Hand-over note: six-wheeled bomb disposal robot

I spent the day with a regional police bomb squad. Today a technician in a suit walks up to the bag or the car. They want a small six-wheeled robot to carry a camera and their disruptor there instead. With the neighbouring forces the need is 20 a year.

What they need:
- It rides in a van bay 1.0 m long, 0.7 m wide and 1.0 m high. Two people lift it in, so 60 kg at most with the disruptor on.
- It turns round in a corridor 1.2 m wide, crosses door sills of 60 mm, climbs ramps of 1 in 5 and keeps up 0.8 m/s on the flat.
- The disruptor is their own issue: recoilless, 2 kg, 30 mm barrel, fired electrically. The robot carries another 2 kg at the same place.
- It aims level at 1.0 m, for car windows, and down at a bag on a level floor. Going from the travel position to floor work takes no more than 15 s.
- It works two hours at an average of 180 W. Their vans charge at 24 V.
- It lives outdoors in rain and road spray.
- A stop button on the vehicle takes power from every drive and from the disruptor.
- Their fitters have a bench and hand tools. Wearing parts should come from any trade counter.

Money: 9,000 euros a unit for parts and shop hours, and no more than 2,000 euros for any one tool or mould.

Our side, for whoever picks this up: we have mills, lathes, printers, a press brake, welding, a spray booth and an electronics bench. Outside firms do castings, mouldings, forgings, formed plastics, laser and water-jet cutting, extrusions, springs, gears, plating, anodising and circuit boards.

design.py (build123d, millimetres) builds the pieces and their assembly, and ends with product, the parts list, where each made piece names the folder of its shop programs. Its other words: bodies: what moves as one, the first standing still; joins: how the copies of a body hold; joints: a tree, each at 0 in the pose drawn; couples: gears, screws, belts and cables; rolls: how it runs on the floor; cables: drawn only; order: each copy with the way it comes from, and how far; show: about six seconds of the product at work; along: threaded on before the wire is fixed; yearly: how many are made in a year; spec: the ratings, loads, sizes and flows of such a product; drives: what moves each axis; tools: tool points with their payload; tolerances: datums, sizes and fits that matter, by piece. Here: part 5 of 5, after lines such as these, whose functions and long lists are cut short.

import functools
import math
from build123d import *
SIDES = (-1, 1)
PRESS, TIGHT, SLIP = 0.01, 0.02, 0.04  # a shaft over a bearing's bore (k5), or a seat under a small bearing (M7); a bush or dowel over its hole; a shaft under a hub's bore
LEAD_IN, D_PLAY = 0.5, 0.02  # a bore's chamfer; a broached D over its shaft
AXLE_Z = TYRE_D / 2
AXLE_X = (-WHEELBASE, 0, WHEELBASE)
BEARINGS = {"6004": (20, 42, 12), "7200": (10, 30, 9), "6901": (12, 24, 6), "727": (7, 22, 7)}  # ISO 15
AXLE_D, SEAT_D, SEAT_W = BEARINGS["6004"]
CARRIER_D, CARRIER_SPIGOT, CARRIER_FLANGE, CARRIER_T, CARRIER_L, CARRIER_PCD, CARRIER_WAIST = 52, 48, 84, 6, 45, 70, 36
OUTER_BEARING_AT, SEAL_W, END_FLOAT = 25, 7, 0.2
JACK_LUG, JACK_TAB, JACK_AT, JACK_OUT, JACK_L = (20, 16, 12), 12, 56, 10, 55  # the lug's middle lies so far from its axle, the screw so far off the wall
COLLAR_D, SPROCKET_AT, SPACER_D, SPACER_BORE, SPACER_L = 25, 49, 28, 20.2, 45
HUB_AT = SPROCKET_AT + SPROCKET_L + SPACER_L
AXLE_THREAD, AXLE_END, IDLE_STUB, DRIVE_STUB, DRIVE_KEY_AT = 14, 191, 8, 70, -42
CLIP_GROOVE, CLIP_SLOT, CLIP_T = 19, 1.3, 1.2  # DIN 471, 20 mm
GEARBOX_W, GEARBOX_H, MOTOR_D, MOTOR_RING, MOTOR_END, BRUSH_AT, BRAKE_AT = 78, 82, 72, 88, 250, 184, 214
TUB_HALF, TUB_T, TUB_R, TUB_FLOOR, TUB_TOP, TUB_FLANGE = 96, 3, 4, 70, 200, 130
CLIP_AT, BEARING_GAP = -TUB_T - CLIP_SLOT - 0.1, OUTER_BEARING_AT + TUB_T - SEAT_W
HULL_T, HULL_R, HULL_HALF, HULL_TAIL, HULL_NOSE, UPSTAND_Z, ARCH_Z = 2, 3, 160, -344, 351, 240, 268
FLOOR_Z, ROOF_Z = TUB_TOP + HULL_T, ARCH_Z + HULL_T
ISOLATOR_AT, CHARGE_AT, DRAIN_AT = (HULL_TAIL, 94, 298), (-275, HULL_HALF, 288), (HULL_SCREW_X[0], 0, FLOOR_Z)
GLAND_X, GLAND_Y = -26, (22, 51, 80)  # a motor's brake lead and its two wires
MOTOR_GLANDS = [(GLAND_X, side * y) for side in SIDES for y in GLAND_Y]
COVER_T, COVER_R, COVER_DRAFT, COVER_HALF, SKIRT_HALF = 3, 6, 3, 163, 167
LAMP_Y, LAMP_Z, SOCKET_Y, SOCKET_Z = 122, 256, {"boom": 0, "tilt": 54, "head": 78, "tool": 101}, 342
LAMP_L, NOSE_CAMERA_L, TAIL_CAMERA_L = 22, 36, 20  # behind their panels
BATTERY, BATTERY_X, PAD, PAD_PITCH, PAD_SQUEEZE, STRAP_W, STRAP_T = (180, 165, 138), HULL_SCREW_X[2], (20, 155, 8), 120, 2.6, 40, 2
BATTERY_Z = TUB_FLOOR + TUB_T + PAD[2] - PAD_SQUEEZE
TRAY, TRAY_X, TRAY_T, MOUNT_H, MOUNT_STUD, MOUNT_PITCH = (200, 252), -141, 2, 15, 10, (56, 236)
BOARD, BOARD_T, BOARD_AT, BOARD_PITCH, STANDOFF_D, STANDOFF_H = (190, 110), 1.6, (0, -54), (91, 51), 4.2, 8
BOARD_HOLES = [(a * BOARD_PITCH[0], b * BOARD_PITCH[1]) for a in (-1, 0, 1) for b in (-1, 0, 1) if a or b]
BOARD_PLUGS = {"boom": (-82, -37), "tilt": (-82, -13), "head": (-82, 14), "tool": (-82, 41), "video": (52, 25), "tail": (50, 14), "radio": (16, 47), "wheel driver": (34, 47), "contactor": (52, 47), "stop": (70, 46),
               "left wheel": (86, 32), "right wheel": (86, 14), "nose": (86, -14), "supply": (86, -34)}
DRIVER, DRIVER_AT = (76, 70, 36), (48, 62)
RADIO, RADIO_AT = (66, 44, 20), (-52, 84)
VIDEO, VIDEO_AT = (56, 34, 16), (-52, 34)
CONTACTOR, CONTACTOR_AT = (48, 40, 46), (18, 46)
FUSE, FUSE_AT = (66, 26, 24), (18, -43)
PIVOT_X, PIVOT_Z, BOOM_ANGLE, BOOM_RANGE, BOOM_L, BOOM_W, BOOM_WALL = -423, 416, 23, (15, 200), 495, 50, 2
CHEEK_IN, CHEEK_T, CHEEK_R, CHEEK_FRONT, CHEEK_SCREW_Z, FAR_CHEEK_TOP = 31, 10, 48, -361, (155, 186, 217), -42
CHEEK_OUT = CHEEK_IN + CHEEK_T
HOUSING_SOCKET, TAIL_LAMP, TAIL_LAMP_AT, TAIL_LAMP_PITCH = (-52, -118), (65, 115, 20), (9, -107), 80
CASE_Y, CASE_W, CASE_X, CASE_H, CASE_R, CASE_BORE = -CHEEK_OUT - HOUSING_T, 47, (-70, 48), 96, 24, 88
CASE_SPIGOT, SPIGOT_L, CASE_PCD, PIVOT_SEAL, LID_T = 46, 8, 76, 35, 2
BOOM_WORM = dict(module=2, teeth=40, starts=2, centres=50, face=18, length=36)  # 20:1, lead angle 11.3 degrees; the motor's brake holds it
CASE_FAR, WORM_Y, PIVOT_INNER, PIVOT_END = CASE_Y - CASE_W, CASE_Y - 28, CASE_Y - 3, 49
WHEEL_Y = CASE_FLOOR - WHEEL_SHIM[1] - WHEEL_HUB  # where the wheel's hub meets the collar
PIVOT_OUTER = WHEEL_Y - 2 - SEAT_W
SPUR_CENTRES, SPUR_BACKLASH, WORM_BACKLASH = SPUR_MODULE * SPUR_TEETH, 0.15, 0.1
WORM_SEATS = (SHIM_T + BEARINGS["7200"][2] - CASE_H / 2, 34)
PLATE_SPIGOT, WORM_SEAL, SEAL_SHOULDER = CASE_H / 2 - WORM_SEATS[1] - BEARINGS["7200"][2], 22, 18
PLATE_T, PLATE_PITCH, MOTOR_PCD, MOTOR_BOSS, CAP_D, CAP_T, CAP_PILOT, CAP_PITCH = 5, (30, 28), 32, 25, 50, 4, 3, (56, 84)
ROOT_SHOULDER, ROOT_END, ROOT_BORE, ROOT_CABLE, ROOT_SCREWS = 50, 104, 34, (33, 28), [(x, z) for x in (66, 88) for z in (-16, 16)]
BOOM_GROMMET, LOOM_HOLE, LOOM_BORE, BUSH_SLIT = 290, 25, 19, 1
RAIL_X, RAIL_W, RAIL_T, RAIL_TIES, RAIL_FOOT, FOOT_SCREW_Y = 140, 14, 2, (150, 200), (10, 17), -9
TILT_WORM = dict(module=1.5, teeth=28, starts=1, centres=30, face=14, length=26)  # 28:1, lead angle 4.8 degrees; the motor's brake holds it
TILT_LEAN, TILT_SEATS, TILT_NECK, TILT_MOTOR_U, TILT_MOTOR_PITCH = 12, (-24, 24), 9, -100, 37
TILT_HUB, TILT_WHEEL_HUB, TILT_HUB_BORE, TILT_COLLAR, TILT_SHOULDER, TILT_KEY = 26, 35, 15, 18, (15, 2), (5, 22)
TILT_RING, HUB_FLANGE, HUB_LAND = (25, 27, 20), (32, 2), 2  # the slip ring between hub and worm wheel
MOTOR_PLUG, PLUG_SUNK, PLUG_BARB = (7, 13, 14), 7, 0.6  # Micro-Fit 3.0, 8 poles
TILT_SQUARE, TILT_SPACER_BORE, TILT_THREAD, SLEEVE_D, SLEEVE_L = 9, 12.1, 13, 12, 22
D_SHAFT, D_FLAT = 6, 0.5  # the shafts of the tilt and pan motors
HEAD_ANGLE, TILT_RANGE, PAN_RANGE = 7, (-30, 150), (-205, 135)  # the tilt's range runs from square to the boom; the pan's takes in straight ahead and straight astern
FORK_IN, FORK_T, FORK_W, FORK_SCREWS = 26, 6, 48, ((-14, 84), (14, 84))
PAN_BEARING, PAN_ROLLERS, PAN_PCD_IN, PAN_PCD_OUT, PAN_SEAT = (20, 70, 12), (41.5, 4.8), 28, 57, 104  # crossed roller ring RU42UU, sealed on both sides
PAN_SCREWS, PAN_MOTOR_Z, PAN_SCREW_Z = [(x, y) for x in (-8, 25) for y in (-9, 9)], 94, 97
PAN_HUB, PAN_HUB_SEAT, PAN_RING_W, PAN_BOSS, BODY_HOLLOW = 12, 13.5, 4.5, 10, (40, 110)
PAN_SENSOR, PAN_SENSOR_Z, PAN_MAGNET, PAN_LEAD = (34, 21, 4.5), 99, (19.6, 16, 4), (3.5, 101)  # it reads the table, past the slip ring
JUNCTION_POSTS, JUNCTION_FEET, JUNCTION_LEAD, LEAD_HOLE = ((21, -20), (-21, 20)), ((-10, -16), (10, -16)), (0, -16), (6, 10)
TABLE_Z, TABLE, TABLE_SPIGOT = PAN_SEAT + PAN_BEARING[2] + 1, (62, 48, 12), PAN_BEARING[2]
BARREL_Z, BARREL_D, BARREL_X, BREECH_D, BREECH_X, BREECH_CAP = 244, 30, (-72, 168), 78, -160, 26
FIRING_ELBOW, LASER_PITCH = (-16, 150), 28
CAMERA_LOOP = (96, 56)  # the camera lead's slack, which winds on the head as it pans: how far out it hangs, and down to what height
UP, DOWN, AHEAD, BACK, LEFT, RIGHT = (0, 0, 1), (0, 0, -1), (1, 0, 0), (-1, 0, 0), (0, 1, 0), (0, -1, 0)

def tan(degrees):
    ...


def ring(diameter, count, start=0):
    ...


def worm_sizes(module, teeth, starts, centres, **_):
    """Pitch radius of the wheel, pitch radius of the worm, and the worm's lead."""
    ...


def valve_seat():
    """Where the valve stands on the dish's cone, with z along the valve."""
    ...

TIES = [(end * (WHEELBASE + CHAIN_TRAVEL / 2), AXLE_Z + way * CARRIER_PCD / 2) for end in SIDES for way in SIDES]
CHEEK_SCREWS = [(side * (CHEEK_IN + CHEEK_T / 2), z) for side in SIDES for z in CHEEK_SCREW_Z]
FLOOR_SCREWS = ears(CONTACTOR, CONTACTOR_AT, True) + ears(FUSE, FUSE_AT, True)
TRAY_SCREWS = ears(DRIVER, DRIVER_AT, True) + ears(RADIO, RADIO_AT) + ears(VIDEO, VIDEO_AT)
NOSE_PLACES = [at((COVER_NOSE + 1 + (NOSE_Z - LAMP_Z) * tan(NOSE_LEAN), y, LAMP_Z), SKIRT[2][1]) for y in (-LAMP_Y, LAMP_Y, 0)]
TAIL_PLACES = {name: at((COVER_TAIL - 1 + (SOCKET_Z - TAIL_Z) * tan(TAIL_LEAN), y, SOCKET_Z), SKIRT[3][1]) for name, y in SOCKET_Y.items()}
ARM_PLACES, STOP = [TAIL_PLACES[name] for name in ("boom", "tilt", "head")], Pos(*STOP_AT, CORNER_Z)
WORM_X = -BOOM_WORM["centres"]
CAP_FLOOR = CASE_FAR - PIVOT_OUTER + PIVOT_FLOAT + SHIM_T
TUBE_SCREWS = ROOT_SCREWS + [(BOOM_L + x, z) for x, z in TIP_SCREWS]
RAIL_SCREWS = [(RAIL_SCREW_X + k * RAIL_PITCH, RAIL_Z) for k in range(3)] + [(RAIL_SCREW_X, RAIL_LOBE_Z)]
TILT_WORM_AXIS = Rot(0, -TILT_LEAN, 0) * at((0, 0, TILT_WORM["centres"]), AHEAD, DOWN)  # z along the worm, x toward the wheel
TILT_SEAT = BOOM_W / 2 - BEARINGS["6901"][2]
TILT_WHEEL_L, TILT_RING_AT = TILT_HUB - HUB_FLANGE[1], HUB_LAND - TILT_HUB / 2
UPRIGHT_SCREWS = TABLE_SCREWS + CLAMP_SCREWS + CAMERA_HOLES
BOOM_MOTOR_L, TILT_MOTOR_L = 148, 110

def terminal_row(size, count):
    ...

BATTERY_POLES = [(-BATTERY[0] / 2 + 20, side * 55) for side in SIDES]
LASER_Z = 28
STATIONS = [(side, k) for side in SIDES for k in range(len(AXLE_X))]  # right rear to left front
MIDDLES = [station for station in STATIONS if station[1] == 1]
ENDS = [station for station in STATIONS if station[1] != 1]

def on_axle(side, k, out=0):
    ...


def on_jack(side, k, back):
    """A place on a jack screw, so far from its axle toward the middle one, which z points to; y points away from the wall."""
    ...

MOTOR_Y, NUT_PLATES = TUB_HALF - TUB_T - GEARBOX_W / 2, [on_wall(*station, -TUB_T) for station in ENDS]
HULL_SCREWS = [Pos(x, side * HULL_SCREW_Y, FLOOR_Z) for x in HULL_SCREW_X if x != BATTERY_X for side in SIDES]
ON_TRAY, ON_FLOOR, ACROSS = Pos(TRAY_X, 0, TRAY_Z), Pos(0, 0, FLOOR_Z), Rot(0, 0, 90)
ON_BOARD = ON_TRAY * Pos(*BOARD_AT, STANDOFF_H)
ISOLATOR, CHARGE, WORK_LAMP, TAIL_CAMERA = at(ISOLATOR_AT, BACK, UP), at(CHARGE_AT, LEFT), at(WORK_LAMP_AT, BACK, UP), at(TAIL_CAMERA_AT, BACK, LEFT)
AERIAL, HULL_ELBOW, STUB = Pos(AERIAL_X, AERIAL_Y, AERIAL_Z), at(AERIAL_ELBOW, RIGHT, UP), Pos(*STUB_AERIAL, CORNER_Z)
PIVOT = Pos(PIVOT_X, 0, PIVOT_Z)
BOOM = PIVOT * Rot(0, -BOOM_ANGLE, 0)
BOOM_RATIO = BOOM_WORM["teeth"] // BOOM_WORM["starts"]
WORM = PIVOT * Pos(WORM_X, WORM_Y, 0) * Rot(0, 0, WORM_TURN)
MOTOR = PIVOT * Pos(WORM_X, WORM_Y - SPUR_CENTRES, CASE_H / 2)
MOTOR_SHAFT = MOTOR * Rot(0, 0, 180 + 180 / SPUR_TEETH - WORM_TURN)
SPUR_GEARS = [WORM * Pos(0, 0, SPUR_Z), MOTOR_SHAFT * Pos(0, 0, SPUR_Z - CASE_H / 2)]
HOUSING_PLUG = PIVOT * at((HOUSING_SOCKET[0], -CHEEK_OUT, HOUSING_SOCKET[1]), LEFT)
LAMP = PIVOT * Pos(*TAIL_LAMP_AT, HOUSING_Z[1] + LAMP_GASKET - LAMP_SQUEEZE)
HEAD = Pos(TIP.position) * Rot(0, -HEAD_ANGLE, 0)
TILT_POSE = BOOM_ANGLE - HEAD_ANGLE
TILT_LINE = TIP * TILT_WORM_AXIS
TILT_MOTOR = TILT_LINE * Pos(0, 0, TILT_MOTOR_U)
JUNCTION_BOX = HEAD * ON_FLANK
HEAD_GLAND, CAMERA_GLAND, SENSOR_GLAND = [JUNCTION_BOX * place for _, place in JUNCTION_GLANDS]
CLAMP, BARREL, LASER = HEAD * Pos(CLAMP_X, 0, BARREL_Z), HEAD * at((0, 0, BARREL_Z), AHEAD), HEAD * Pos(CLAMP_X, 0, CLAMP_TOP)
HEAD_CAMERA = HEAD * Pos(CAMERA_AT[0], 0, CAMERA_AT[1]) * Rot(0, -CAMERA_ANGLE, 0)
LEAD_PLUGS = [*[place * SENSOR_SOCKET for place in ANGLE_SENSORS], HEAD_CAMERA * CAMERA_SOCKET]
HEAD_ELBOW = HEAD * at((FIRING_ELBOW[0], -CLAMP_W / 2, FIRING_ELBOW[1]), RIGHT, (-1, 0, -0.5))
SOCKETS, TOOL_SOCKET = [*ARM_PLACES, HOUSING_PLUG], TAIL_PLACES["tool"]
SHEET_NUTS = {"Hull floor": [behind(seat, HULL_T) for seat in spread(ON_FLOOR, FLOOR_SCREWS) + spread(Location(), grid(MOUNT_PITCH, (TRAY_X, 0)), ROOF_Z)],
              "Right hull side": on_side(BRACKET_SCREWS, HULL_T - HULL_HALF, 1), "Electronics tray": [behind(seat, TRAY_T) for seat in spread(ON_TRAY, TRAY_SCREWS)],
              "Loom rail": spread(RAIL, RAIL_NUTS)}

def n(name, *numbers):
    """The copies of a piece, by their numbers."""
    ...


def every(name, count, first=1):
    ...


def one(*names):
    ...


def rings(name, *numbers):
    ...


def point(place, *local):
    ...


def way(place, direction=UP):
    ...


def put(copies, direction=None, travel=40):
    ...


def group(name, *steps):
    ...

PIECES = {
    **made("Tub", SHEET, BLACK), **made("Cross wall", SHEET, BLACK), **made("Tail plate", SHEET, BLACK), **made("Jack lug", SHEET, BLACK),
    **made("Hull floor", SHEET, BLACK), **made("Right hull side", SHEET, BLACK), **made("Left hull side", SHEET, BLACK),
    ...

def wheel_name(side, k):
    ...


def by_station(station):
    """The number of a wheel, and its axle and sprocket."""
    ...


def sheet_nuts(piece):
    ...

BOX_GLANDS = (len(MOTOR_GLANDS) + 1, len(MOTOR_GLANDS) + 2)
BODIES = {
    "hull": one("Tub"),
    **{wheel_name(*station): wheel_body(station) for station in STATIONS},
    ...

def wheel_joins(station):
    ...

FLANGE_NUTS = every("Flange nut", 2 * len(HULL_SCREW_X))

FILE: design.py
JOINS = [
    *[[copy, "Tub-1", "weld"] for copy in [*every("Cross wall", 2), "Tail plate-1", *every("Jack lug", len(ENDS))]],  # TIG fillets
    *[[copy, "Hull floor-1", "weld"] for copy in one("Right hull side", "Left hull side")],  # TIG corner seams
    ["Housing rear wall-1", "Drive housing-1", "weld"],  # TIG corner seams, all round
    *[[copy, "Tub-1", "press"] for copy in FLANGE_NUTS], *[[copy, "Electronics tray-1", "press"] for copy in every("Standoff", len(BOARD_HOLES))],
    *[[copy, f"{piece}-1", "press"] for piece in SHEET_NUTS for copy in sheet_nuts(piece)], ["Cable bush-1", "Upright-2", "press"], ["Root bush-1", "Root block-1", "press"],
    *[[copy, f"Nut plate-{k}", "press"] for k in range(1, len(ENDS) + 1) for copy in every("Clinch nut", 4, 4 * k - 3)], *[[copy, "Sensor arm-1", "press"] for copy in every("Sensor nut", 2)],
    ["Tolerance ring-1", "Pan table-1", "press"], ["Pan hub-1", "Tolerance ring-1", "press"],  # they grip by friction up to the slip torque
    ["Tilt tolerance ring-1", "Tilt hub-1", "press"], ["Tilt worm wheel-1", "Tilt tolerance ring-1", "press"],  # likewise
    ["Pan stop pin-1", "Pan body-1", "press"], ["Pan stop pin-2", "Pan table-1", "press"], ["Pan angle sensor-1", "Pan body-1", "glue"], ["Pan sensor ring-1", "Pan table-1", "glue"],
    *[join for station in STATIONS for join in wheel_joins(station)],
    *[[f"Gearbox key-{k}", f"Drive axle-{k}", "press"] for k in (1, 2)],
    ["Drain valve-1", "Hull floor-1", "snap"], ["Boom grommet-1", "Boom tube-1", "snap"], ["Junction grommet-1", "Junction box-1", "snap"], ["Tilt motor plug-1", "Tilt motor-1", "snap"],
    *[[copy, "Tub-1", "glue"] for copy in every("Battery pad", 2)], ["Hull gasket-1", "Hull floor-1", "glue"], ["Cover seal-1", "Hull floor-1", "glue"],
    ["Housing gasket-1", "Housing cover-1", "glue"], ["Lamp gasket-1", "Tail lamp-1", "glue"],  # all self-adhesive
    ["Root block-1", "Boom tube-1", "glue"], *[[copy, "Loom rail-1", "tie"] for copy in every("Cable tie", 2)],
    *[[copy.replace("-", " lens-"), copy, "glue"] for copy in [*every("Headlamp", 2), *one("Driving camera", "Work lamp", "Reversing camera")]],  # bonded by their maker, and bought as one
    ["Pivot seal-1", "Gear case-1", "press"], ["Worm seal-1", "Motor plate-1", "press"], ["Gear key-1", "Boom worm-1", "press"], ["Gear key-2", "Boom motor shaft-1", "press"],
    *[[copy, "Pivot shaft-1", "press"] for copy in [*one("Boom wheel key", "Boom key", "Boom worm wheel"), *every("Pivot bearing inner ring", 2)]],
    *[[copy, "Tilt shaft-1", "press"] for copy in one("Tilt key", "Tilt hub") + every("Fork plate", 2)],
    *[[copy, f"{name}-1", kind] for name, kind in (("Boom worm", "press"), ("Tilt worm", "glue")) for copy in every(f"{name} bearing inner ring", 2)],
    *[[copy, "Tip block-1", "press"] for copy in every("Tilt bearing outer ring", 2)],
    ["Worm plug-1", "Tip block-1", "glue"],  # thread locker
    ["Barrel clamp cap-1", "Disruptor barrel-1", "clamp"],
]


def hinge(name, on, moves, place, axis=UP, travel=None):
    return {"name": name, "type": "hinge", "on": on, "moves": moves, "at": point(place, 0, 0, 0), "axis": way(place, axis), **({"range": travel} if travel else {})}


# The controller knows boom, tilt and pan by their absolute sensors. With the boom under 31 degrees it stops the tilt at 105, short of the cover, and it keeps the tool off the floor.
# Full speed, peak torque and steps (70 mm, the tub's clearance) are for the boom at 60 degrees or less. With the payload, the centre of mass is then 176 mm ahead of the rear axle,
# a step meets the tyre at 112, and 96 N m hold the nose down against the wheels' 80. On slopes of 5 to 15 degrees, 53 N m do, and the wheels are held to their rated 40.
# With the boom further back 38 N m are left, 27 on 5 degrees. The controller then holds the wheels to 0.25 m/s and the sum of both sides to 20 N m, so that they stall at a step before the nose lifts.
# At 5 degrees nose up its inclinometer stops them, and lets the boom go only forward
JOINTS = [
    *[hinge(wheel_name(side, k), "hull", wheel_name(side, k), Pos(AXLE_X[k], side * (TUB_HALF + OUTER_BEARING_AT), AXLE_Z), LEFT) for side, k in STATIONS],
    hinge("boom", "hull", "boom", PIVOT, RIGHT, [end - BOOM_ANGLE for end in BOOM_RANGE]),
    hinge("tilt", "boom", "fork", HEAD, LEFT, [end - TILT_POSE for end in TILT_RANGE]),
    hinge("pan", "fork", "head", HEAD * Pos(0, 0, TABLE_Z), UP, list(PAN_RANGE)),
    hinge("boom worm", "hull", "boom worm", WORM), hinge("boom motor", "hull", "boom motor", MOTOR), hinge("tilt worm", "boom", "tilt worm", TILT_LINE),
]

COUPLES = [
    *[{"follows": wheel_name(side, k), "drive": wheel_name(side, 1), "between": [by_station((side, k))[2], by_station((side, 1))[2]], "belt": f"Chain-{number}"} for number, (side, k) in enumerate(ENDS, 1)],
    {"follows": "boom worm", "drive": "boom", "ratio": BOOM_RATIO, "between": one("Boom worm", "Boom worm wheel")},
    {"follows": "boom motor", "drive": "boom worm", "ratio": -1, "between": n("Spur gear", 2, 1)},
    {"follows": "tilt worm", "drive": "tilt", "ratio": -TILT_WORM["teeth"], "between": one("Tilt worm", "Tilt worm wheel")},
]


def axle_steps(station):
    """One bearing carrier with its axle, built on the bench and bolted to the tub. Each bearing is pressed on by its inner ring."""
    number, axle_copy, _ = by_station(station)
    out, back, key_way, name = (0, station[0], 0), (0, -station[0], 0), way(on_axle(*station), AHEAD), f"axle {number}"
    return [group(name, put([axle_copy]), put(rings("Axle bearing", 2 * number), back, 120), put(n("Bearing spacer", number), back, 110), put(n("Bearing carrier", number), back, 130),
                  put(rings("Axle bearing", 2 * number - 1), back, 90), put(n("Axle circlip", number), back, 80), put(n("Axle seal", number), out, 170), put(n("Sprocket key", number), key_way),
                  *([put(n("Gearbox key", MIDDLES.index(station) + 1), key_way)] if station in MIDDLES else [])),
            put([f"@{name}"], out, 120), put(every("Carrier screw", 4, 4 * number - 3), out)]


def nut_plate_steps(k, side):
    return [group(f"nut plate {k}", put(n("Nut plate", k)), put(every("Clinch nut", 4, 4 * k - 3), (0, -side, 0), 10)), {"put": [f"@nut plate {k}"], "path": [[0, -side * 10, 0], [0, 0, 170]]}]


def jack_steps(k, station):
    inward = way(on_jack(*station, 0))
    return [group(f"jack {k}", put(n("Jack screw", k)), put(n("Jack nut", k), way(on_jack(*station, 0), DOWN), JACK_L)), put([f"@jack {k}"], inward, JACK_L)]


def wheel_steps(station):
    number, out = by_station(station)[0], (0, station[0], 0)
    return [put(n("Wheel spacer", number), out, 130), put(n("Wheel key", number), way(on_axle(*station), AHEAD)),
            group(f"wheel {number}", put(n("Rim", number)), put(n("Tyre valve", number), way(on_axle(*station) * valve_seat(), DOWN)), put(n("Tyre", number), out, 140)),
            put([f"@wheel {number}"], out, 140), put(n("Wheel washer", number), out, 70), put(n("Wheel nut", number), out, 70)]


def both(name, count, first=1):
    """Copies that go in from the right, then as many from the left."""
    return [put(every(name, count, first), RIGHT), put(every(name, count, first + count), LEFT)]


def panel_steps(copies, nut, place):
    return [put(copies, way(place), 60), put(nut, way(place, DOWN))]


def gland_steps(gland, nut, place):
    """On the junction box: the nut goes in through its open far side."""
    return [put(gland, way(place)), {"put": nut, "path": [[5.5 * v for v in way(place, DOWN)], [0, 40, 0]]}]


OUT, ALONG, WORM_WAY, HEAD_UP, HEAD_DOWN = way(BOOM, BACK), way(BOOM, AHEAD), way(TILT_LINE), way(HEAD), way(HEAD, DOWN)
BOOM_DOWN, WORM_BACK = way(BOOM, DOWN), way(TILT_LINE, DOWN)

ORDER = [
    put(one("Tub")), put([*every("Cross wall", 2), "Tail plate-1"], UP, 160), *both("Jack lug", 2),
    put(FLANGE_NUTS, DOWN, 10),

    group("boom worm", put(one("Boom worm")), put(rings("Boom worm bearing", 2), UP)),
    group("pivot shaft", put(one("Pivot shaft")), put(one("Boom wheel key"), OUT), put(one("Boom worm wheel"), LEFT, 150), put(one("Wheel shim"), LEFT, 120), put(rings("Pivot bearing", 1), LEFT, 120),
          put(rings("Pivot bearing", 2), RIGHT), put(one("Sensor magnet"), RIGHT)),
    group("boom motor", put(one("Motor plate")), put(one("Worm seal"), UP), put(one("Boom motor", "Boom motor shaft"), DOWN), put(every("Motor plate screw", 4, 5), UP), put(n("Gear key", 2), way(MOTOR_SHAFT, AHEAD))),
    group("housing", put(one("Drive housing")), put(one("Housing rear wall"), RIGHT), put(one("Tail lamp", "Lamp gasket"), UP), put(every("Lamp screw", 2), DOWN),
          *panel_steps(n("Boom socket", 2), n("Socket nut", 4), HOUSING_PLUG)),
    group("boom drive", put(one("Gear case")), put(["@pivot shaft"], RIGHT, 150), put(one("Pivot shim"), RIGHT), put(one("Bearing cap"), RIGHT), put(every("Cap screw", 4), RIGHT),
          put(one("Angle sensor"), RIGHT), put(every("Sensor screw", 2), RIGHT), put(one("Lead plug"), way(LEAD_PLUGS[0])),
          put(one("Pivot seal"), LEFT, 100), {**put(["@boom worm"], UP, 110), "lead": worm_sizes(**BOOM_WORM)[2], "at": point(WORM, 0, 0, 0)}, put(rings("Boom worm bearing", 1), DOWN),
          put(["@boom motor"], UP, 170), put(every("Motor plate screw", 4), UP), put(one("Gear key"), way(WORM, AHEAD)), put(one("Worm shim"), DOWN), put(one("Worm cap"), DOWN), put(every("Worm cap screw", 4), DOWN),
          *[step for k in (1, 2) for step in (put(n("Spur gear", k), UP), put(n("Gear set screw", k), way(SPUR_GEARS[k - 1], BACK)))],
          put(["@housing"], LEFT, 240), put(every("Housing bar", 2), RIGHT), put(n("Housing screw", 5, 6), BACK), put(n("Housing screw", 7, 8), AHEAD),
          put(one("Near cheek"), LEFT, 90), put(every("Case screw", 4), LEFT), put(one("Pivot sleeve"), LEFT, 100), put(one("Boom key"), OUT),
          *[step for k in (1, 2) for step in (group(f"buffer {k}", put(n("Cheek spacer", k)), put(n("Boom buffer", k), LEFT, 70)), put([f"@buffer {k}"], LEFT, 70))],
          put(one("Far cheek"), LEFT), put(every("Spacer screw", 2), LEFT, 90)),
    put(["@boom drive"], BACK, 80), put(every("Cheek screw", len(CHEEK_SCREWS)), AHEAD),

    *[step for k, station in enumerate(ENDS, 1) for step in nut_plate_steps(k, station[0]) + axle_steps(station)],
    *[{"put": n("Tie rod", k), "path": [[0, 0, -4], [inward, 0, 0], [0, 0, 140]]} for k, inward in ((1, 50), (3, -50))], put(n("Tie rod", 2, 4), UP, 60), *both("Tie screw", len(TIES)),
    *[{"put": [f"{name}-{k}" for name in ("Wheel gearbox", "Wheel motor", "Wheel gearbox shaft", "Brake release lever")], "path": [[0, -side * 14, 0], [0, 0, 140]]} for k, side in enumerate(SIDES, 1)],
    *[step for station in MIDDLES for step in axle_steps(station)],
    *[put([by_station(station)[2]], (0, station[0], 0), 150) for station in STATIONS],
    *[{"put": [copy], "in_place": "wound"} for copy in every("Chain", 4)],  # laid round the sprockets and closed with a joining link, which isn't drawn
    # Until now the end carriers' six bolts are only snug. Each chain is set by its own jack screw to 5 mm of sag, and the jack's nut is locked.
    # Then the bolts are drawn to 9 N m from the side, behind the sprocket, with a 10 mm ring insert on the torque wrench
    *[step for k, station in enumerate(ENDS, 1) for step in jack_steps(k, station)],
    put(every("Battery pad", 2), UP, 150),

    group("hull", put(one("Hull floor")), put(one("Right hull side"), RIGHT), put(one("Left hull side"), LEFT), put(sheet_nuts("Hull floor"), DOWN, 10), put(sheet_nuts("Right hull side"), LEFT, 10),
          put(every("Rear post", 2) + every("Front post", 2), UP, 140), put(every("Post screw", 4), DOWN), put(one("Hull gasket"), DOWN), put(one("Cover seal"), UP, 160),
          put(every("Cable gland", len(MOTOR_GLANDS)), UP), put(every("Gland nut", len(MOTOR_GLANDS)), DOWN), put(one("Drain valve"), UP),
          *panel_steps(one("Work lamp", "Work lamp lens"), n("Panel nut", 5), WORK_LAMP), *panel_steps(one("Reversing camera", "Reversing camera lens"), n("Panel nut", 6), TAIL_CAMERA),
          put(one("Battery isolator switch"), AHEAD), put(n("Panel nut", 4), BACK), *panel_steps(one("Charge socket"), n("Socket nut", 5), CHARGE), put(one("Charge socket cap"), LEFT),
          *panel_steps(one("Elbow connector"), n("Aerial and elbow nut", 2), HULL_ELBOW)),
    {"put": ["@hull"], "path": [[0, 0, 20], [60, 0, 60], [0, 0, 220]]}, put(every("Hull screw", len(HULL_SCREWS)), UP, 150),
    put(one("Contactor", "Fuse block"), UP, 140), put(every("Unit screw", len(FLOOR_SCREWS)), UP), put(every("Rubber mount", 4), UP),
    group("electronics", put(one("Electronics tray")), put(sheet_nuts("Electronics tray"), DOWN, 10), put(every("Standoff", len(BOARD_HOLES)), DOWN, 15), put(one("Controller board"), UP), put(every("Board screw", len(BOARD_HOLES)), UP),
          put(one("Wheel motor driver", "Command radio", "Video transmitter"), UP, 60), put(every("Unit screw", len(TRAY_SCREWS), len(FLOOR_SCREWS) + 1), UP)),
    put(["@electronics"], UP, 100), put(every("Tray nut", 4), UP),
    put(one("Battery"), UP, 280), put(one("Battery strap"), UP, 140), put(every("Strap screw", 2), UP),

    group("cover", put(one("Cover")), *[step for k in (1, 2) for step in panel_steps(n("Headlamp", k) + n("Headlamp lens", k), n("Panel nut", k), NOSE_PLACES[k - 1])],
          *panel_steps(one("Driving camera", "Driving camera lens"), n("Panel nut", 3), NOSE_PLACES[2]), *panel_steps(one("Boom socket", "Tilt socket", "Head socket"), every("Socket nut", 3), TOOL_SOCKET),
          *panel_steps(one("Tool socket"), one("Tool nut"), TOOL_SOCKET), *panel_steps(one("Video aerial"), n("Aerial and elbow nut", 3), STUB),
          *panel_steps(one("Emergency stop collar", "Emergency stop button"), one("Emergency stop contacts"), STOP)),
    put(["@cover"], (0.1, 0, 1), 300), put(every("Sealing washer", 4), UP), put(every("Cover washer", 4), UP), put(every("Cover screw", 4), UP),
    group("aerial", put(one("Aerial bracket")), *panel_steps(one("Whip aerial"), one("Aerial and elbow nut"), AERIAL)), put(["@aerial"], RIGHT), put(every("Bracket screw", 2), RIGHT),
    group("housing cover", put(one("Housing cover")), put(one("Housing gasket"), LEFT)), put(["@housing cover"], RIGHT), put(every("Housing screw", 4), RIGHT),

    group("tilt worm", put(one("Tilt worm")), put(rings("Tilt worm bearing", 1), WORM_BACK, 70), put(rings("Tilt worm bearing", 2), WORM_WAY)),
    group("tilt shaft", put(one("Tilt shaft")), put(one("Tilt key"), HEAD_UP)),
    group("tilt wheel", put(one("Tilt hub")), put(one("Tilt tolerance ring"), RIGHT), put(one("Tilt worm wheel"), RIGHT)),  # each slip ring is tried with a torque wrench before it is built in
    group("loom rail", put(one("Loom rail")), put(sheet_nuts("Loom rail"), RIGHT, 10), *[{"put": [copy], "in_place": "tied"} for copy in every("Cable tie", 2)]),
    group("tilt drive", put(one("Tip block")), put(["@tilt worm"], WORM_WAY, 140), put(one("Worm plug"), WORM_WAY), put(one("Coupling sleeve"), WORM_BACK),
          put(one("Tilt motor", "Tilt motor shaft"), WORM_BACK), put(every("Tilt motor screw", 2), WORM_BACK), put(["@tilt wheel"], BOOM_DOWN, 60), put(["@tilt shaft"], LEFT, 70),
          put(one("Tilt spacer"), RIGHT), put(rings("Tilt bearing", 1), RIGHT), put(rings("Tilt bearing", 2), LEFT), put(one("Tip lid"), BOOM_DOWN), put(every("Tip lid screw", 2), BOOM_DOWN),
          put(["@loom rail"], WORM_BACK), put(one("Rail foot screw"), WORM_BACK), put(one("Tilt motor plug"), WORM_BACK)),
    group("sensor arm", put(one("Sensor arm")), put(every("Sensor nut", 2), RIGHT, 10), put(n("Angle sensor", 2), LEFT), put(n("Sensor screw", 3, 4), LEFT)),
    group("pan drive", put(one("Pan body")), put(one("Pan stop pin"), HEAD_UP), put(one("Pan motor", "Pan motor shaft"), HEAD_DOWN, 60), put(every("Pan motor screw", 4), HEAD_UP), put(one("Pan lid"), HEAD_DOWN),
          put(every("Pan lid screw", 3), HEAD_DOWN), put(one("Pan angle sensor"), HEAD_UP),
          put(rings("Pan bearing", 1), HEAD_UP), put(every("Pan bearing screw", 6), HEAD_UP),
          group("pan table", put(one("Pan table")), put(n("Pan stop pin", 2), way(HEAD, BACK)), put(one("Tolerance ring"), HEAD_DOWN), put(one("Pan hub"), HEAD_DOWN), put(one("Pan sensor ring"), HEAD_DOWN)),
          put(["@pan table"], HEAD_UP), put(every("Pan bearing screw", 6, 7), HEAD_UP),
          group("near upright", put(one("Upright")), *panel_steps(one("Tool connector"), n("Tool nut", 2), HEAD_ELBOW)), put(["@near upright"], RIGHT), put(n("Upright screw", 1, 2), RIGHT),
          put(one("Barrel clamp base"), LEFT, 70), put(n("Upright screw", 3, 4), RIGHT), put(one("Head camera", "Head camera lens"), LEFT, 70), put(n("Upright screw", 5, 6), RIGHT),
          put(n("Lead plug", 3), way(LEAD_PLUGS[2])), put(n("Upright", 2), LEFT), put(one("Cable bush"), LEFT), put(every("Upright screw", len(UPRIGHT_SCREWS), len(UPRIGHT_SCREWS) + 1), LEFT)),
    group("junction box", put(one("Junction box")), put(one("Junction grommet"), LEFT), *gland_steps(one("Small gland"), one("Small gland nut"), SENSOR_GLAND),
          *[step for k, place in zip(BOX_GLANDS, (HEAD_GLAND, CAMERA_GLAND)) for step in gland_steps(n("Cable gland", k), n("Gland nut", k), place)]),
    # Draw cords take the loom's three plugs out through the bare root block, one after the other, and its other ends out through the tube's side; slit bush and slit grommet follow
    group("arm", put(one("Boom tube")), put(one("Root block"), OUT, 80), put(["@tilt drive"], ALONG, 320), *both("Tube screw", len(TUBE_SCREWS)),
          put(every("Rail screw", len(RAIL_SCREWS)), RIGHT), put(one("Root bush"), LEFT), put(one("Boom grommet"), LEFT),
          put(n("Fork plate", 1), RIGHT), put(n("Fork washer", 1), RIGHT), put(n("Fork screw", 1), RIGHT), put(["@pan drive"], HEAD_UP, 80), put(n("Fork screw", 2, 3), RIGHT),
          put(n("Fork plate", 2), LEFT), put(n("Fork washer", 2), LEFT), put(n("Sensor magnet", 2), LEFT), put(n("Fork screw", 4, 5), LEFT), put(["@sensor arm"], LEFT), put(every("Sensor arm screw", 2), LEFT),
          put(n("Lead plug", 2), way(LEAD_PLUGS[1])), put(["@junction box"], LEFT), put(every("Junction screw", 2), LEFT), put(one("Junction lid"), LEFT), put(every("Junction lid screw", 2), LEFT)),
    # The pivot's nut and the wheels' nuts are drawn to 40 N m, and no further
    put(["@arm"], LEFT, 240), put(one("Pivot washer"), LEFT), put(one("Pivot nut"), LEFT),
    put(one("Boom plug", "Tilt plug", "Head plug", "Tool plug"), way(TOOL_SOCKET), 12), put(n("Boom plug", 2), LEFT),
    *[step for station in STATIONS for step in wheel_steps(station)],
    put(one("Barrel clamp cap"), HEAD_UP), put(every("Clamp screw", 4), HEAD_UP),  # the cap stays on: the tool slides in from behind with the screws slack, and no hand has to hold it
    put(one("Disruptor barrel", "Disruptor breech", "Disruptor cap"), way(HEAD, BACK), 200),
    put(one("Aiming laser", "Laser button"), HEAD_UP), put(every("Laser screw", 2), HEAD_UP),
]


def cable(d, body, *line, finish="black rubber", bend=3.6):
    """A cable along a line of corners, each rounded to so many diameters; a name in the line is the body that carries what follows."""
    corners = []
    for item in line:
        if isinstance(item, str):
            body = item
        else:
            corners.append((body, Vector(item)))
    legs = [b - a for (_, a), (_, b) in zip(corners, corners[1:])]
    needs = [0, *[tan(a.get_angle(b) / 2) for a, b in zip(legs, legs[1:])], 0]
    radii = [0.96 * leg.length / (a + b + 1e-9) for leg, a, b in zip(legs, needs, needs[1:])]
    through = [(*corners[0], legs[0])]
    for k, (body, corner) in enumerate(corners[1:-1]):
        back = needs[k + 1] * min(radii[k], radii[k + 1], bend * d)
        through += [(body, corner - legs[k].normalized() * back, legs[k]), (body, corner + legs[k + 1].normalized() * back, legs[k + 1])]
    through.append((*corners[-1], legs[-1]))
    return {"d": d, "finish": finish, "through": [[body, [round(v, 2) for v in place], [round(v, 4) for v in heading.normalized()]] for body, place, heading in through]}


def on(place, *points):
    return [point(place, *local) for local in points]


def rise(start, z):
    """Up from a terminal to the height at which a wire runs."""
    x, y, _ = start
    return [start, (x, y, z)]


def fall(end, z):
    return rise(end, z)[::-1]


def terminals(place, size, count):
    return on(place, *[(x, 0, size[2] + 5) for x in terminal_row(size, count)])


PLUS, MINUS = on(Pos(BATTERY_X, 0, BATTERY_Z), *[(x, y, BATTERY[2] + 6) for x, y in BATTERY_POLES])
CHARGE_FUSE, FUSE_IN, FUSE_OUT, BRANCH_OUT, BRANCH_IN = terminals(ON_FLOOR * Pos(*FUSE_AT) * ACROSS, FUSE, 5)
CONTACTOR_IN, CONTACTOR_OUT = terminals(ON_FLOOR * Pos(*CONTACTOR_AT) * ACROSS, CONTACTOR, 2)
DRIVER_POLES = terminals(ON_TRAY * Pos(*DRIVER_AT) * ACROSS, DRIVER, 6)
RADIO_AERIAL, RADIO_DATA = terminals(ON_TRAY * Pos(*RADIO_AT), RADIO, 2)
VIDEO_AERIAL, VIDEO_IN = terminals(ON_TRAY * Pos(*VIDEO_AT), VIDEO, 2)
PLUG = {name: point(ON_BOARD, x, y, BOARD_T) for name, (x, y) in BOARD_PLUGS.items()}
UNDER_TRAY, LOW_RUN, HIGH_RUN, LOOP_RUN, OVER_MOTORS = ROOF_Z + MOUNT_H / 2, 328, 345, 351, 178
RED, BLUE = "red rubber", "blue rubber"


def from_isolator(y):
    return [*on(ISOLATOR, (0, y, -HULL_T - 36), (0, y, -HULL_T - 46)), (-266, ISOLATOR_AT[1] + y, UNDER_TRAY)]


def from_charger(x):
    return [*on(Pos(CHARGE_AT), (x, -12, 0), (x, -34, 0), (x + 6, -66, 16)), (-256 + x, -20 + x, UNDER_TRAY)]


def motor_wire(side, pole):
    x, y = GLAND_X, side * GLAND_Y[1 if side * pole < 0 else 2]
    return cable(3.5, "hull", *rise(DRIVER_POLES[(5 + 4 * side + pole) // 2], HIGH_RUN - 2), (x, y, HIGH_RUN - 2), (x, y, OVER_MOTORS),
                 *fall((-MOTOR_RING - 22, side * MOTOR_Y + 3 * pole, AXLE_Z + MOTOR_D / 2), OVER_MOTORS), finish=RED if pole > 0 else "black rubber")


def brake_cable(side):
    y = side * GLAND_Y[0]
    return cable(4.5, "hull", *rise(PLUG["right wheel" if side < 0 else "left wheel"], LOW_RUN), (GLAND_X, y, LOW_RUN), (GLAND_X, y, OVER_MOTORS), (-190, y, OVER_MOTORS),
                 *fall((7 - MOTOR_END, side * MOTOR_Y, AXLE_Z + 22), OVER_MOTORS))


def service_loop(name, turn):
    """From the board forward and back to a socket: long enough to lift the cover 300 mm, and unplug it."""
    place = TAIL_PLACES[name]
    return [*rise(PLUG[name], LOOP_RUN), (turn, PLUG[name][1], LOOP_RUN), (turn, SOCKET_Y[name], LOOP_RUN), (-240, SOCKET_Y[name], LOOP_RUN), *on(place, (0, 0, -38), (0, 0, -12))]


def into_boom(name, z, reach, tied):
    """From a plug on the cover, round a loop on the pivot's axis, through the root block and along the rail."""
    return [*on(TAIL_PLACES[name], (0, 0, 33), (0, 0, 33 + reach / 2.5)), point(PIVOT, -22, reach + 8, -18), point(PIVOT, 2, reach + 8, 12), "boom",
            *on(BOOM, (ROOT_CABLE[0], 50, z), (ROOT_CABLE[0], 0, z), (ROOT_END + 6, 0, z), (RAIL_TIES[0] - 12, *tied), (RAIL_TIES[1] + 12, *tied))]


def past_tilt(x, z, reach):
    """Out of the boom's far side, and round a loop on the tilt's axis."""
    return on(BOOM, (BOOM_GROMMET + x, -12, z), (BOOM_GROMMET + x, 52, z), (BOOM_L - 70, reach - 26, z - 8), (BOOM_L + 2, reach, -4))


def into_head(z, reach, low):
    """Round a loop behind the pan's axis, and in through the far upright."""
    return [point(HEAD, -50, reach + 4, low), "head", *on(HEAD, (-66, reach, FIRING_ELBOW[1] + z), (FIRING_ELBOW[0], reach - 8, FIRING_ELBOW[1] + z))]


def to_plug(place):
    return on(place, (0, 0, 32), (0, 0, 20))


# Rails
#   24 V battery, 50 A fuse, isolator: 4 mm2 silicone wire to the contactor; from there a 15 A fuse and 1.5 mm2 to the board's logic fuse (4 A) and arm fuse (7.5 A)
#   charge socket: 1.5 mm2 and a 7.5 A fuse to the battery, ahead of the isolator
#   24 V behind the stop button, 1.3 A, and 2.2 A during a shot: the coils of contactor and relays, all four brakes, the bridges' enable and the tool's converter
#   24 V drives: from the contactor, 4 mm2 to the wheel driver (2 x 21 A peak); from the board's relay, which closes without load ahead of a soft-start transistor, to the arm's bridges
#   12 V 2 A (three cameras, video transmitter: 1 A) and 5 V 1 A (controller, inclinometer, radio, encoders, laser): converters on the board
#   5 V 4 A for the tool: an isolated 20 W converter with 1000 uF, which shares no wire with anything else; 0.75 mm2. A bridge wire of 1 to 2 ohm gets 3.7 to 2.1 A, and fires at 1
# Loads
#   wheel motors: wheel driver, 2.5 mm2; their brakes and encoders: the board's "right wheel" and "left wheel" plugs
#   boom motor (limited to 3.5 A), its brake and encoder, angle sensor, tail lamp: "boom" plug, 12 poles on cover and housing
#   tilt motor (limited to 2.1 A), its brake and encoder, angle sensor: "tilt" plug, 10 poles, and two leads through the boom, to the plugs on motor and sensor
#   pan motor (limited to 0.5 A), its encoder and angle sensor: "head" plug, 14 poles, through the boom to the fork's junction box; from there the camera's lead, and the laser from the camera's socket
#   tool: "tool" plug, and a screened pair of its own to the insulated connector on the upright. An arm relay, worked by the radio's own output, and a fire relay, worked by the controller,
#     both of 8 A, each break both poles and short the pair while they are off; the bought tool has its own key as well
#   headlamps and driving camera: "nose" plug; work lamp and reversing camera: "tail" plug; a relay puts the camera that faces the way of travel on the transmitter's second channel
#   radio, video transmitter and wheel driver: plugs of their own
#   stop button: "stop" plug; opening it cuts every drive twice, drops the brakes, and takes the tool's supply away
#   the controller drops contactor, relays and brakes when it is reset or loses the radio
CABLES = [
    cable(4.5, "hull", *rise(PLUS, 252), *fall(FUSE_IN, 252), finish=RED),
    cable(4.5, "hull", *from_isolator(-8), (-50, 0, UNDER_TRAY), *fall(FUSE_OUT, UNDER_TRAY), finish=RED),
    cable(4.5, "hull", *from_isolator(8), (-60, 52, UNDER_TRAY), *fall(CONTACTOR_IN, UNDER_TRAY), finish=RED),
    cable(4.5, "hull", *rise(CONTACTOR_OUT, HIGH_RUN), *fall(DRIVER_POLES[2], HIGH_RUN), finish=RED),
    cable(4.5, "hull", *rise(MINUS, HIGH_RUN), *fall(DRIVER_POLES[3], HIGH_RUN)),
    *[cable(3, "hull", *rise(start, LOW_RUN - 8), *fall(Vector(PLUG["supply"]) + (0, y, 12), LOW_RUN - 8), finish=finish) for start, y, finish in ((BRANCH_OUT, -2.5, RED), (MINUS, 2.5, "black rubber"))],
    cable(4.5, "hull", *rise(CONTACTOR_IN, UNDER_TRAY - 4), *fall(BRANCH_IN, UNDER_TRAY - 4), finish=RED),
    cable(3, "hull", *from_charger(2), *fall(CHARGE_FUSE, UNDER_TRAY), finish=RED),
    cable(3, "hull", *from_charger(-2), (44, -82, UNDER_TRAY), *fall(MINUS, UNDER_TRAY)),
    *[motor_wire(side, pole) for side in SIDES for pole in SIDES],
    *[brake_cable(side) for side in SIDES],
    cable(3.5, "hull", *rise(PLUG["contactor"], LOW_RUN), (-18, 6, LOW_RUN), (-18, CONTACTOR_AT[1], 225), (CONTACTOR_AT[0] - CONTACTOR[1] / 2, CONTACTOR_AT[1], 225), finish=BLUE),
    cable(3.5, "hull", *on(STOP, (10, 0, -COVER_T - 32), (50, 0, -COVER_T - 32)), (-220, 116, LOOP_RUN - 12), (-6, 116, LOOP_RUN - 12), (-6, PLUG["stop"][1], LOOP_RUN - 12), *fall(PLUG["stop"], LOOP_RUN - 12), finish=BLUE),
    cable(3, "hull", *rise(PLUG["wheel driver"], LOW_RUN + 12), *fall(point(ON_TRAY, DRIVER_AT[0] - 16, DRIVER_AT[1] - 26, DRIVER[2]), LOW_RUN + 12), finish=BLUE),
    cable(3.5, "hull", *rise(PLUG["radio"], LOW_RUN + 6), *fall(RADIO_DATA, LOW_RUN + 6), finish=BLUE),
    cable(3.5, "hull", *rise(PLUG["video"], LOW_RUN), *fall(VIDEO_IN, LOW_RUN), finish=BLUE),
    cable(3, "hull", *rise(RADIO_AERIAL, LOW_RUN + 14), (-256, -90, LOW_RUN + 14), *on(HULL_ELBOW, (0, 0, -45), (0, 0, -13))),

    cable(5, "hull", *on(HULL_ELBOW, (18, 0, 11), (27, 0, 11)), *on(AERIAL, (0, 0, -20), (0, 0, -12)), finish="steel"),
    cable(3, "hull", *rise(VIDEO_AERIAL, LOW_RUN + 12), (-70, 10, LOW_RUN + 12), (-70, -114, LOW_RUN + 12), (-270, -114, LOW_RUN - 16), *on(STUB, (0, 0, -34), (0, 0, -12))),
    *[cable(3, "hull", *rise(Vector(PLUG["nose"]) + (0, 3 * k), LOW_RUN + 4), (-190, -80 + 3 * k, LOW_RUN + 4), (-190, -44 - 3 * k, LOW_RUN + 4), (110, place.position.Y / 2, LOW_RUN),
            *on(place, (0, 0, -90), (0, 0, -depth))) for k, place, depth in zip((-1, 1, 0), NOSE_PLACES, (LAMP_L, LAMP_L, NOSE_CAMERA_L))],
    *[cable(3, "hull", *rise(Vector(PLUG["tail"]) + (0, 2 * k), LOW_RUN), (-250, PLUG["tail"][1] + 2 * k, LOW_RUN), *on(place, (0, 0, -48), (0, 0, -depth)))
      for k, place, depth in ((-1, WORK_LAMP, LAMP_L), (1, TAIL_CAMERA, TAIL_CAMERA_L))],
    *[cable(d, "hull", *service_loop(name, turn)) for name, d, turn in (("boom", 5.5, -70), ("tilt", 5.5, -62), ("head", 5.5, -54), ("tool", 4, -46))],
    cable(6, "hull", *on(TAIL_PLACES["boom"], (0, 0, 33), (0, 0, 60)), point(PIVOT, -6, 14, -100), *on(HOUSING_PLUG, (0, 0, 66), (0, 0, 33)), bend=8),
    cable(4.5, "hull", *on(HOUSING_PLUG, (0, 0, -12)), *on(MOTOR, (0, 0, HOUSING_SOCKET[1] - CASE_H / 2), (0, 0, -BOOM_MOTOR_L))),
    cable(3, "hull", *on(HOUSING_PLUG, (0, 0, -12), (0, 0, -26)), *on(PIVOT, (38, -120, -100)), *to_plug(LEAD_PLUGS[0])),
    cable(3, "hull", *on(HOUSING_PLUG, (0, 0, -12), (0, 0, -24)), *on(PIVOT, (24, -135, -100), (24, -135, 20)), *on(LAMP, (0, -18, -24), (0, -18, 0))),
    cable(5.5, "hull", *into_boom("tilt", -6, 66, (-16.1, -12.1)), *on(TILT_MOTOR * Pos(0, 0, PLUG_SUNK - MOTOR_PLUG[2] - TILT_MOTOR_L), (0, 0, -12), (0, 0, 0))),
    cable(2.5, "hull", *into_boom("tilt", -10.3, 60, (-11, -11)), *on(BOOM, (BOOM_GROMMET - 5, -8, -1), (BOOM_GROMMET - 5, 42, -1), (BOOM_L - 90, 44, -26)), *to_plug(LEAD_PLUGS[1])),
    cable(5.5, "hull", *into_boom("head", 0, 80, (-16.1, -6.2)), *past_tilt(3, 4, 74), "fork", *on(HEAD_GLAND, (0, 0, 44), (0, 0, -15))),
    cable(4, "hull", *into_boom("tool", 6, 94, (-10.9, -6)), *past_tilt(-3, 4, 84), "fork", point(HEAD, 30, 84, 60), *into_head(2.4, 82, 96), point(HEAD_ELBOW, 0, 0, -30), point(HEAD_ELBOW, 0, 0, -13), bend=5),
    cable(3.5, "fork", *on(JUNCTION_BOX, (6, -4, 14), (*JUNCTION_LEAD, 14), (*JUNCTION_LEAD, -15))),
    cable(2.5, "fork", *on(HEAD, (0, PAN_SENSOR[0] / 2, PAN_LEAD[1]), (0, 62, PAN_LEAD[1]), (-24, 62, PAN_LEAD[1])), *on(SENSOR_GLAND, (0, 0, 46), (0, 0, -18))),
    cable(4.5, "fork", *on(CAMERA_GLAND, (0, 0, -18), (0, 0, 50)), *into_head(-2.2, *CAMERA_LOOP), point(HEAD, FIRING_ELBOW[0], 0, FIRING_ELBOW[1] - 2.2), point(HEAD_CAMERA, 0, 0, -6), bend=5),
    cable(2.4, "head", *on(LASER, (-26, 0, LASER_Z), (-42, 0, LASER_Z), (-36, 26, -26)), point(HEAD, -32, 14, 196), *to_plug(LEAD_PLUGS[2])),
    cable(5, "head", *on(HEAD_ELBOW, (18, 0, 11), (100, 0, 11)), *on(HEAD, (-196, -24, 150), (-216, 0, BARREL_Z), (BREECH_X - BREECH_CAP - 8, 0, BARREL_Z)), finish="dark grey rubber", bend=20),
]


def fit(x, y, z, size="js6", **more):
    return {"at": [x, y, z], "size": size, "ra": 0.8, **more}


def sized(x, y, z, size="js8", **more):
    return {"at": [x, y, z], "size": size, **more}


def placed(x, y, z, within=0.03):
    return {"at": [x, y, z], "place": within}


def held(datums, *features):
    return {"general": "ISO 2768-mK", "datums": [list(datum) for datum in datums], "features": list(features)}


def axle_fits(*seats):
    return held([((AXLE_D + COLLAR_D) / 4, 0, OUTER_BEARING_AT + SEAT_W), (-JOURNAL_R, 0, OUTER_BEARING_AT)], fit(-JOURNAL_R, 0, OUTER_BEARING_AT), fit(-COLLAR_D / 2, 0, CARRIER_L - SEAL_W / 2, "h9"),
                *[sized(-HUB_SEAT_R, 0, z) for z in (HUB_AT, *seats)], placed(-CLIP_GROOVE / 2 - 0.1, 0, CLIP_AT, 0.05))


def sleeve_fits(hole, length, size):
    return held([(hole / 2 + 1, 0, 0)], placed(hole / 2 + 1, 0, length), sized(hole / 2, 0, length / 2, size))


JOURNAL_R, HUB_SEAT_R, TILT_JOURNAL_R = (AXLE_D + PRESS) / 2, (AXLE_D - SLIP) / 2, (BEARINGS["6901"][0] - PRESS) / 2

# The worms' bores are held to 0.025 off the wheels' axes, a quarter of the sets' backlash.
# At the worst of these sizes an axle floats 0.11 to 0.29, a hub has 0.02 to 0.08 of play on its seat, and the tilt shaft's squares are 0.01 loose to 0.09 tight in the fork
TOLERANCES = {
    "End axle": axle_fits(), "Drive axle": axle_fits(DRIVE_KEY_AT),
    "Bearing carrier": held([(CARRIER_FLANGE / 2 - 2, 0, 0), (SEAT_D / 2, 0, SEAT_W / 2)], *[fit(SEAT_D / 2, 0, z, "H7") for z in (SEAT_W / 2, OUTER_BEARING_AT + SEAT_W / 2)],
                            *[placed(CARRIER_WAIST / 2 + 1, 0, z) for z in (SEAT_W - TUB_T + END_FLOAT, OUTER_BEARING_AT)], sized((CARRIER_SPIGOT - 0.3) / 2, 0, -TUB_T / 2, "js9")),
    "Bearing spacer": sleeve_fits(SPACER_BORE, BEARING_GAP, "H11"),
    "Gear case": held([(CASE_X[1] - 5, CASE_Y, 0), (0, PIVOT_INNER - SEAT_W / 2, SEAT_D / 2)], fit(0, PIVOT_INNER - SEAT_W / 2, SEAT_D / 2, "H7"), fit(0, CASE_FAR + CAP_PILOT / 2, CASE_BORE / 2, "H7", position=0.03),
                      fit(WORM_X - BEARINGS["7200"][1] / 2, WORM_Y, WORM_SEATS[1], "H7", position=0.05), placed(0, PIVOT_INNER, SEAT_D / 2 - 1, 0.05), placed(CASE_X[0] + 5, CASE_FAR, 0, 0.05),
                      sized(0, CASE_Y + SPIGOT_L / 2, (CASE_SPIGOT - SLIP) / 2), sized(0, CASE_Y + SPIGOT_L / 2, PIVOT_SEAL / 2, "H8")),
    "Bearing cap": held([(CASE_H / 2 - 2, 0, 0), ((CASE_BORE - SLIP) / 2, 0, -CAP_PILOT / 2)], fit(SEAT_D / 2, 0, CAP_T, "H7", position=0.03), sized((CASE_BORE - SLIP) / 2, 0, -CAP_PILOT / 2, "js7"),
                        placed(SEAT_D / 2 - 1, 0, CAP_FLOOR, 0.05)),
    "Pivot shaft": held([(-JOURNAL_R - 1, 0, WHEEL_Y), (-JOURNAL_R, 0, PIVOT_INNER - SEAT_W / 2)], *[fit(-JOURNAL_R, 0, z) for z in (PIVOT_OUTER + SEAT_W / 2, PIVOT_INNER - SEAT_W / 2)],
                        sized(-HUB_SEAT_R, 0, 0), placed(-JOURNAL_R - 1, 0, PIVOT_OUTER + SEAT_W)),
    "Pivot sleeve": held([(AXLE_D / 2 + 1, 0, 0), (AXLE_D / 2, 0, SEAL_W)], sized(AXLE_D / 2, 0, SEAL_W, "H8"), fit(COLLAR_D / 2, 0, SEAL_W, "h9")),
    "Root block": held([(0, -BOOM_W / 2, AXLE_D)], sized(0, 0, AXLE_D / 2, "H7")),
    "Near cheek": held([(0, -CHEEK_OUT, CHEEK_R - 5)], sized(0, -CHEEK_IN - CHEEK_T / 2, CASE_SPIGOT / 2, "H8")),
    "Motor plate": held([(WORM_X + 18, WORM_Y, 0), (WORM_X + (BEARINGS["7200"][1] - SLIP) / 2, WORM_Y, -PLATE_SPIGOT / 2)], sized(WORM_X + (BEARINGS["7200"][1] - SLIP) / 2, WORM_Y, -PLATE_SPIGOT / 2),
                        sized(WORM_X + WORM_SEAL / 2, WORM_Y, PLATE_T / 2, "H8"), sized(WORM_X + MOTOR_BOSS / 2, WORM_Y - SPUR_CENTRES, 1.5, "H8", position=0.05)),
    "Tip block": held([(0, -BOOM_W / 2, 20), (0, -TILT_SEAT - 3, (BEARINGS["6901"][1] - PRESS) / 2)], *[fit(0, side * (TILT_SEAT + 3), (BEARINGS["6901"][1] - PRESS) / 2, "JS7") for side in SIDES],
                      fit(*point(TILT_WORM_AXIS, -BEARINGS["727"][1] / 2, 0, TILT_SEATS[1]), "H7", position=0.05)),
    "Tilt shaft": held([(-TILT_JOURNAL_R - 0.5, 0, TILT_SEAT), (-TILT_JOURNAL_R, 0, TILT_SEAT + 3)], *[fit(-TILT_JOURNAL_R, 0, side * (TILT_SEAT + 3)) for side in SIDES], fit(-(TILT_HUB_BORE + PRESS) / 2, 0, 0),
                       placed(-TILT_HUB_BORE / 2 - 0.5, 0, TILT_HUB / 2), *[placed(x, y, side * FORK_IN, 0.015) for x, y in ring(TILT_SQUARE + SLIP, 4) for side in SIDES]),
    "Fork plate": held([(0, FORK_W, 0)], *[placed(x, y, FORK_T / 2, 0.01) for x, y in ring(TILT_SQUARE, 4)], placed(TILT_COLLAR / 2 - 1, 0, BOOM_W / 2 - FORK_IN)),
    "Tilt spacer": sleeve_fits(TILT_SPACER_BORE, TILT_SEAT - TILT_HUB / 2, "H11"),
    "Tilt hub": held([(TILT_RING[0] / 2 - 2, 0, TILT_HUB / 2), (-TILT_HUB_BORE / 2, 0, 0)], sized(-TILT_HUB_BORE / 2, 0, 0, "JS7"), fit(-TILT_RING[0] / 2, 0, 0, "js7"),
                     sized(-(TILT_RING[1] - SLIP) / 2, 0, TILT_RING_AT + TILT_RING[2] + HUB_LAND / 2), placed(TILT_RING[0] / 2 - 2, 0, -TILT_HUB / 2)),
    "Pan body": held([(PAN_BEARING[1] / 2 - 2, 0, PAN_SEAT), (PAN_BEARING[1] / 2, 0, PAN_SEAT + 4)], fit(PAN_BEARING[1] / 2, 0, PAN_SEAT + 4, "H7"), sized(PAN_BOSS / 2, 0, PAN_MOTOR_Z + 2, "H7", position=0.02)),
    "Pan table": held([(17, 0, -1), ((PAN_BEARING[0] - SLIP) / 2, 0, -TABLE_SPIGOT / 2)], sized((PAN_BEARING[0] - SLIP) / 2, 0, -TABLE_SPIGOT / 2, "js7"), fit(PAN_HUB_SEAT / 2, 0, -TABLE_SPIGOT / 2, "JS7", position=0.02)),
    "Pan hub": held([(PAN_HUB / 2 - 1.5, 0, 0), (-(D_SHAFT + D_PLAY) / 2, 0, TABLE_SPIGOT / 2)], sized(-(D_SHAFT + D_PLAY) / 2, 0, TABLE_SPIGOT / 2, "H7"), fit(PAN_HUB / 2, 0, TABLE_SPIGOT / 2, "js7")),
}

product = {
    "name": "Six-wheeled bomb disposal robot",
    "yearly": 20,
    "pieces": PIECES,
    "bodies": BODIES,
    "joins": JOINS,
    "joints": JOINTS,
    "couples": COUPLES,
    "drives": [
        *[{"joint": wheel_name(side, 1), "by": [f"Wheel motor-{k}", f"Wheel gearbox shaft-{k}"], "rated": 20, "peak": 40, "speed": 450, "brake": True} for k, side in enumerate(SIDES, 1)],
        # At a friction of 0.12 the boom's worm passes 59 % and the tilt's 39 %; the peaks are the bridges' current limits
        {"joint": "boom", "by": one("Boom motor", "Boom motor shaft"), "rated": 55, "peak": 70, "speed": 18, "brake": True},
        {"joint": "tilt", "by": one("Tilt motor", "Tilt motor shaft"), "rated": 16, "peak": 22, "speed": 30, "brake": True},
        {"joint": "pan", "by": one("Pan motor", "Pan motor shaft"), "rated": 1, "peak": 1.6, "speed": 45},  # the peak is the slip ring's
    ],
    "tools": [{"on": "Barrel clamp base-1", "at": point(CLAMP, 0, 0, -BARREL_D / 2), "payload_kg": 2}],  # carried on top of the disruptor's own 2 kg
    "rolls": {"along": list(AHEAD), "wheels": [[wheel_name(*station), f"Tyre-{number}"] for number, station in enumerate(STATIONS, 1)]},
    "tolerances": TOLERANCES,
    "cables": CABLES,
    "order": ORDER,
    "show": [
        {"move": {"roll": 500}, "seconds": 1.5},
        {"move": {"boom": 55, "tilt": 62}, "seconds": 1.5},
        {"move": {"pan": -70}, "seconds": 0.8},
        {"move": {"pan": 0, "tilt": 85}, "seconds": 0.8},
        {"move": {"boom": 140, "tilt": 134, "pan": -180}, "seconds": 2},
    ],
    # The mass is a tally of the pieces: about 52 kg, and 2 kg of disruptor
    "spec": {"grams": 54000, "volts": 24, "watts": 180, "run_hours": 2, "use": "vehicle, outdoor"},
}
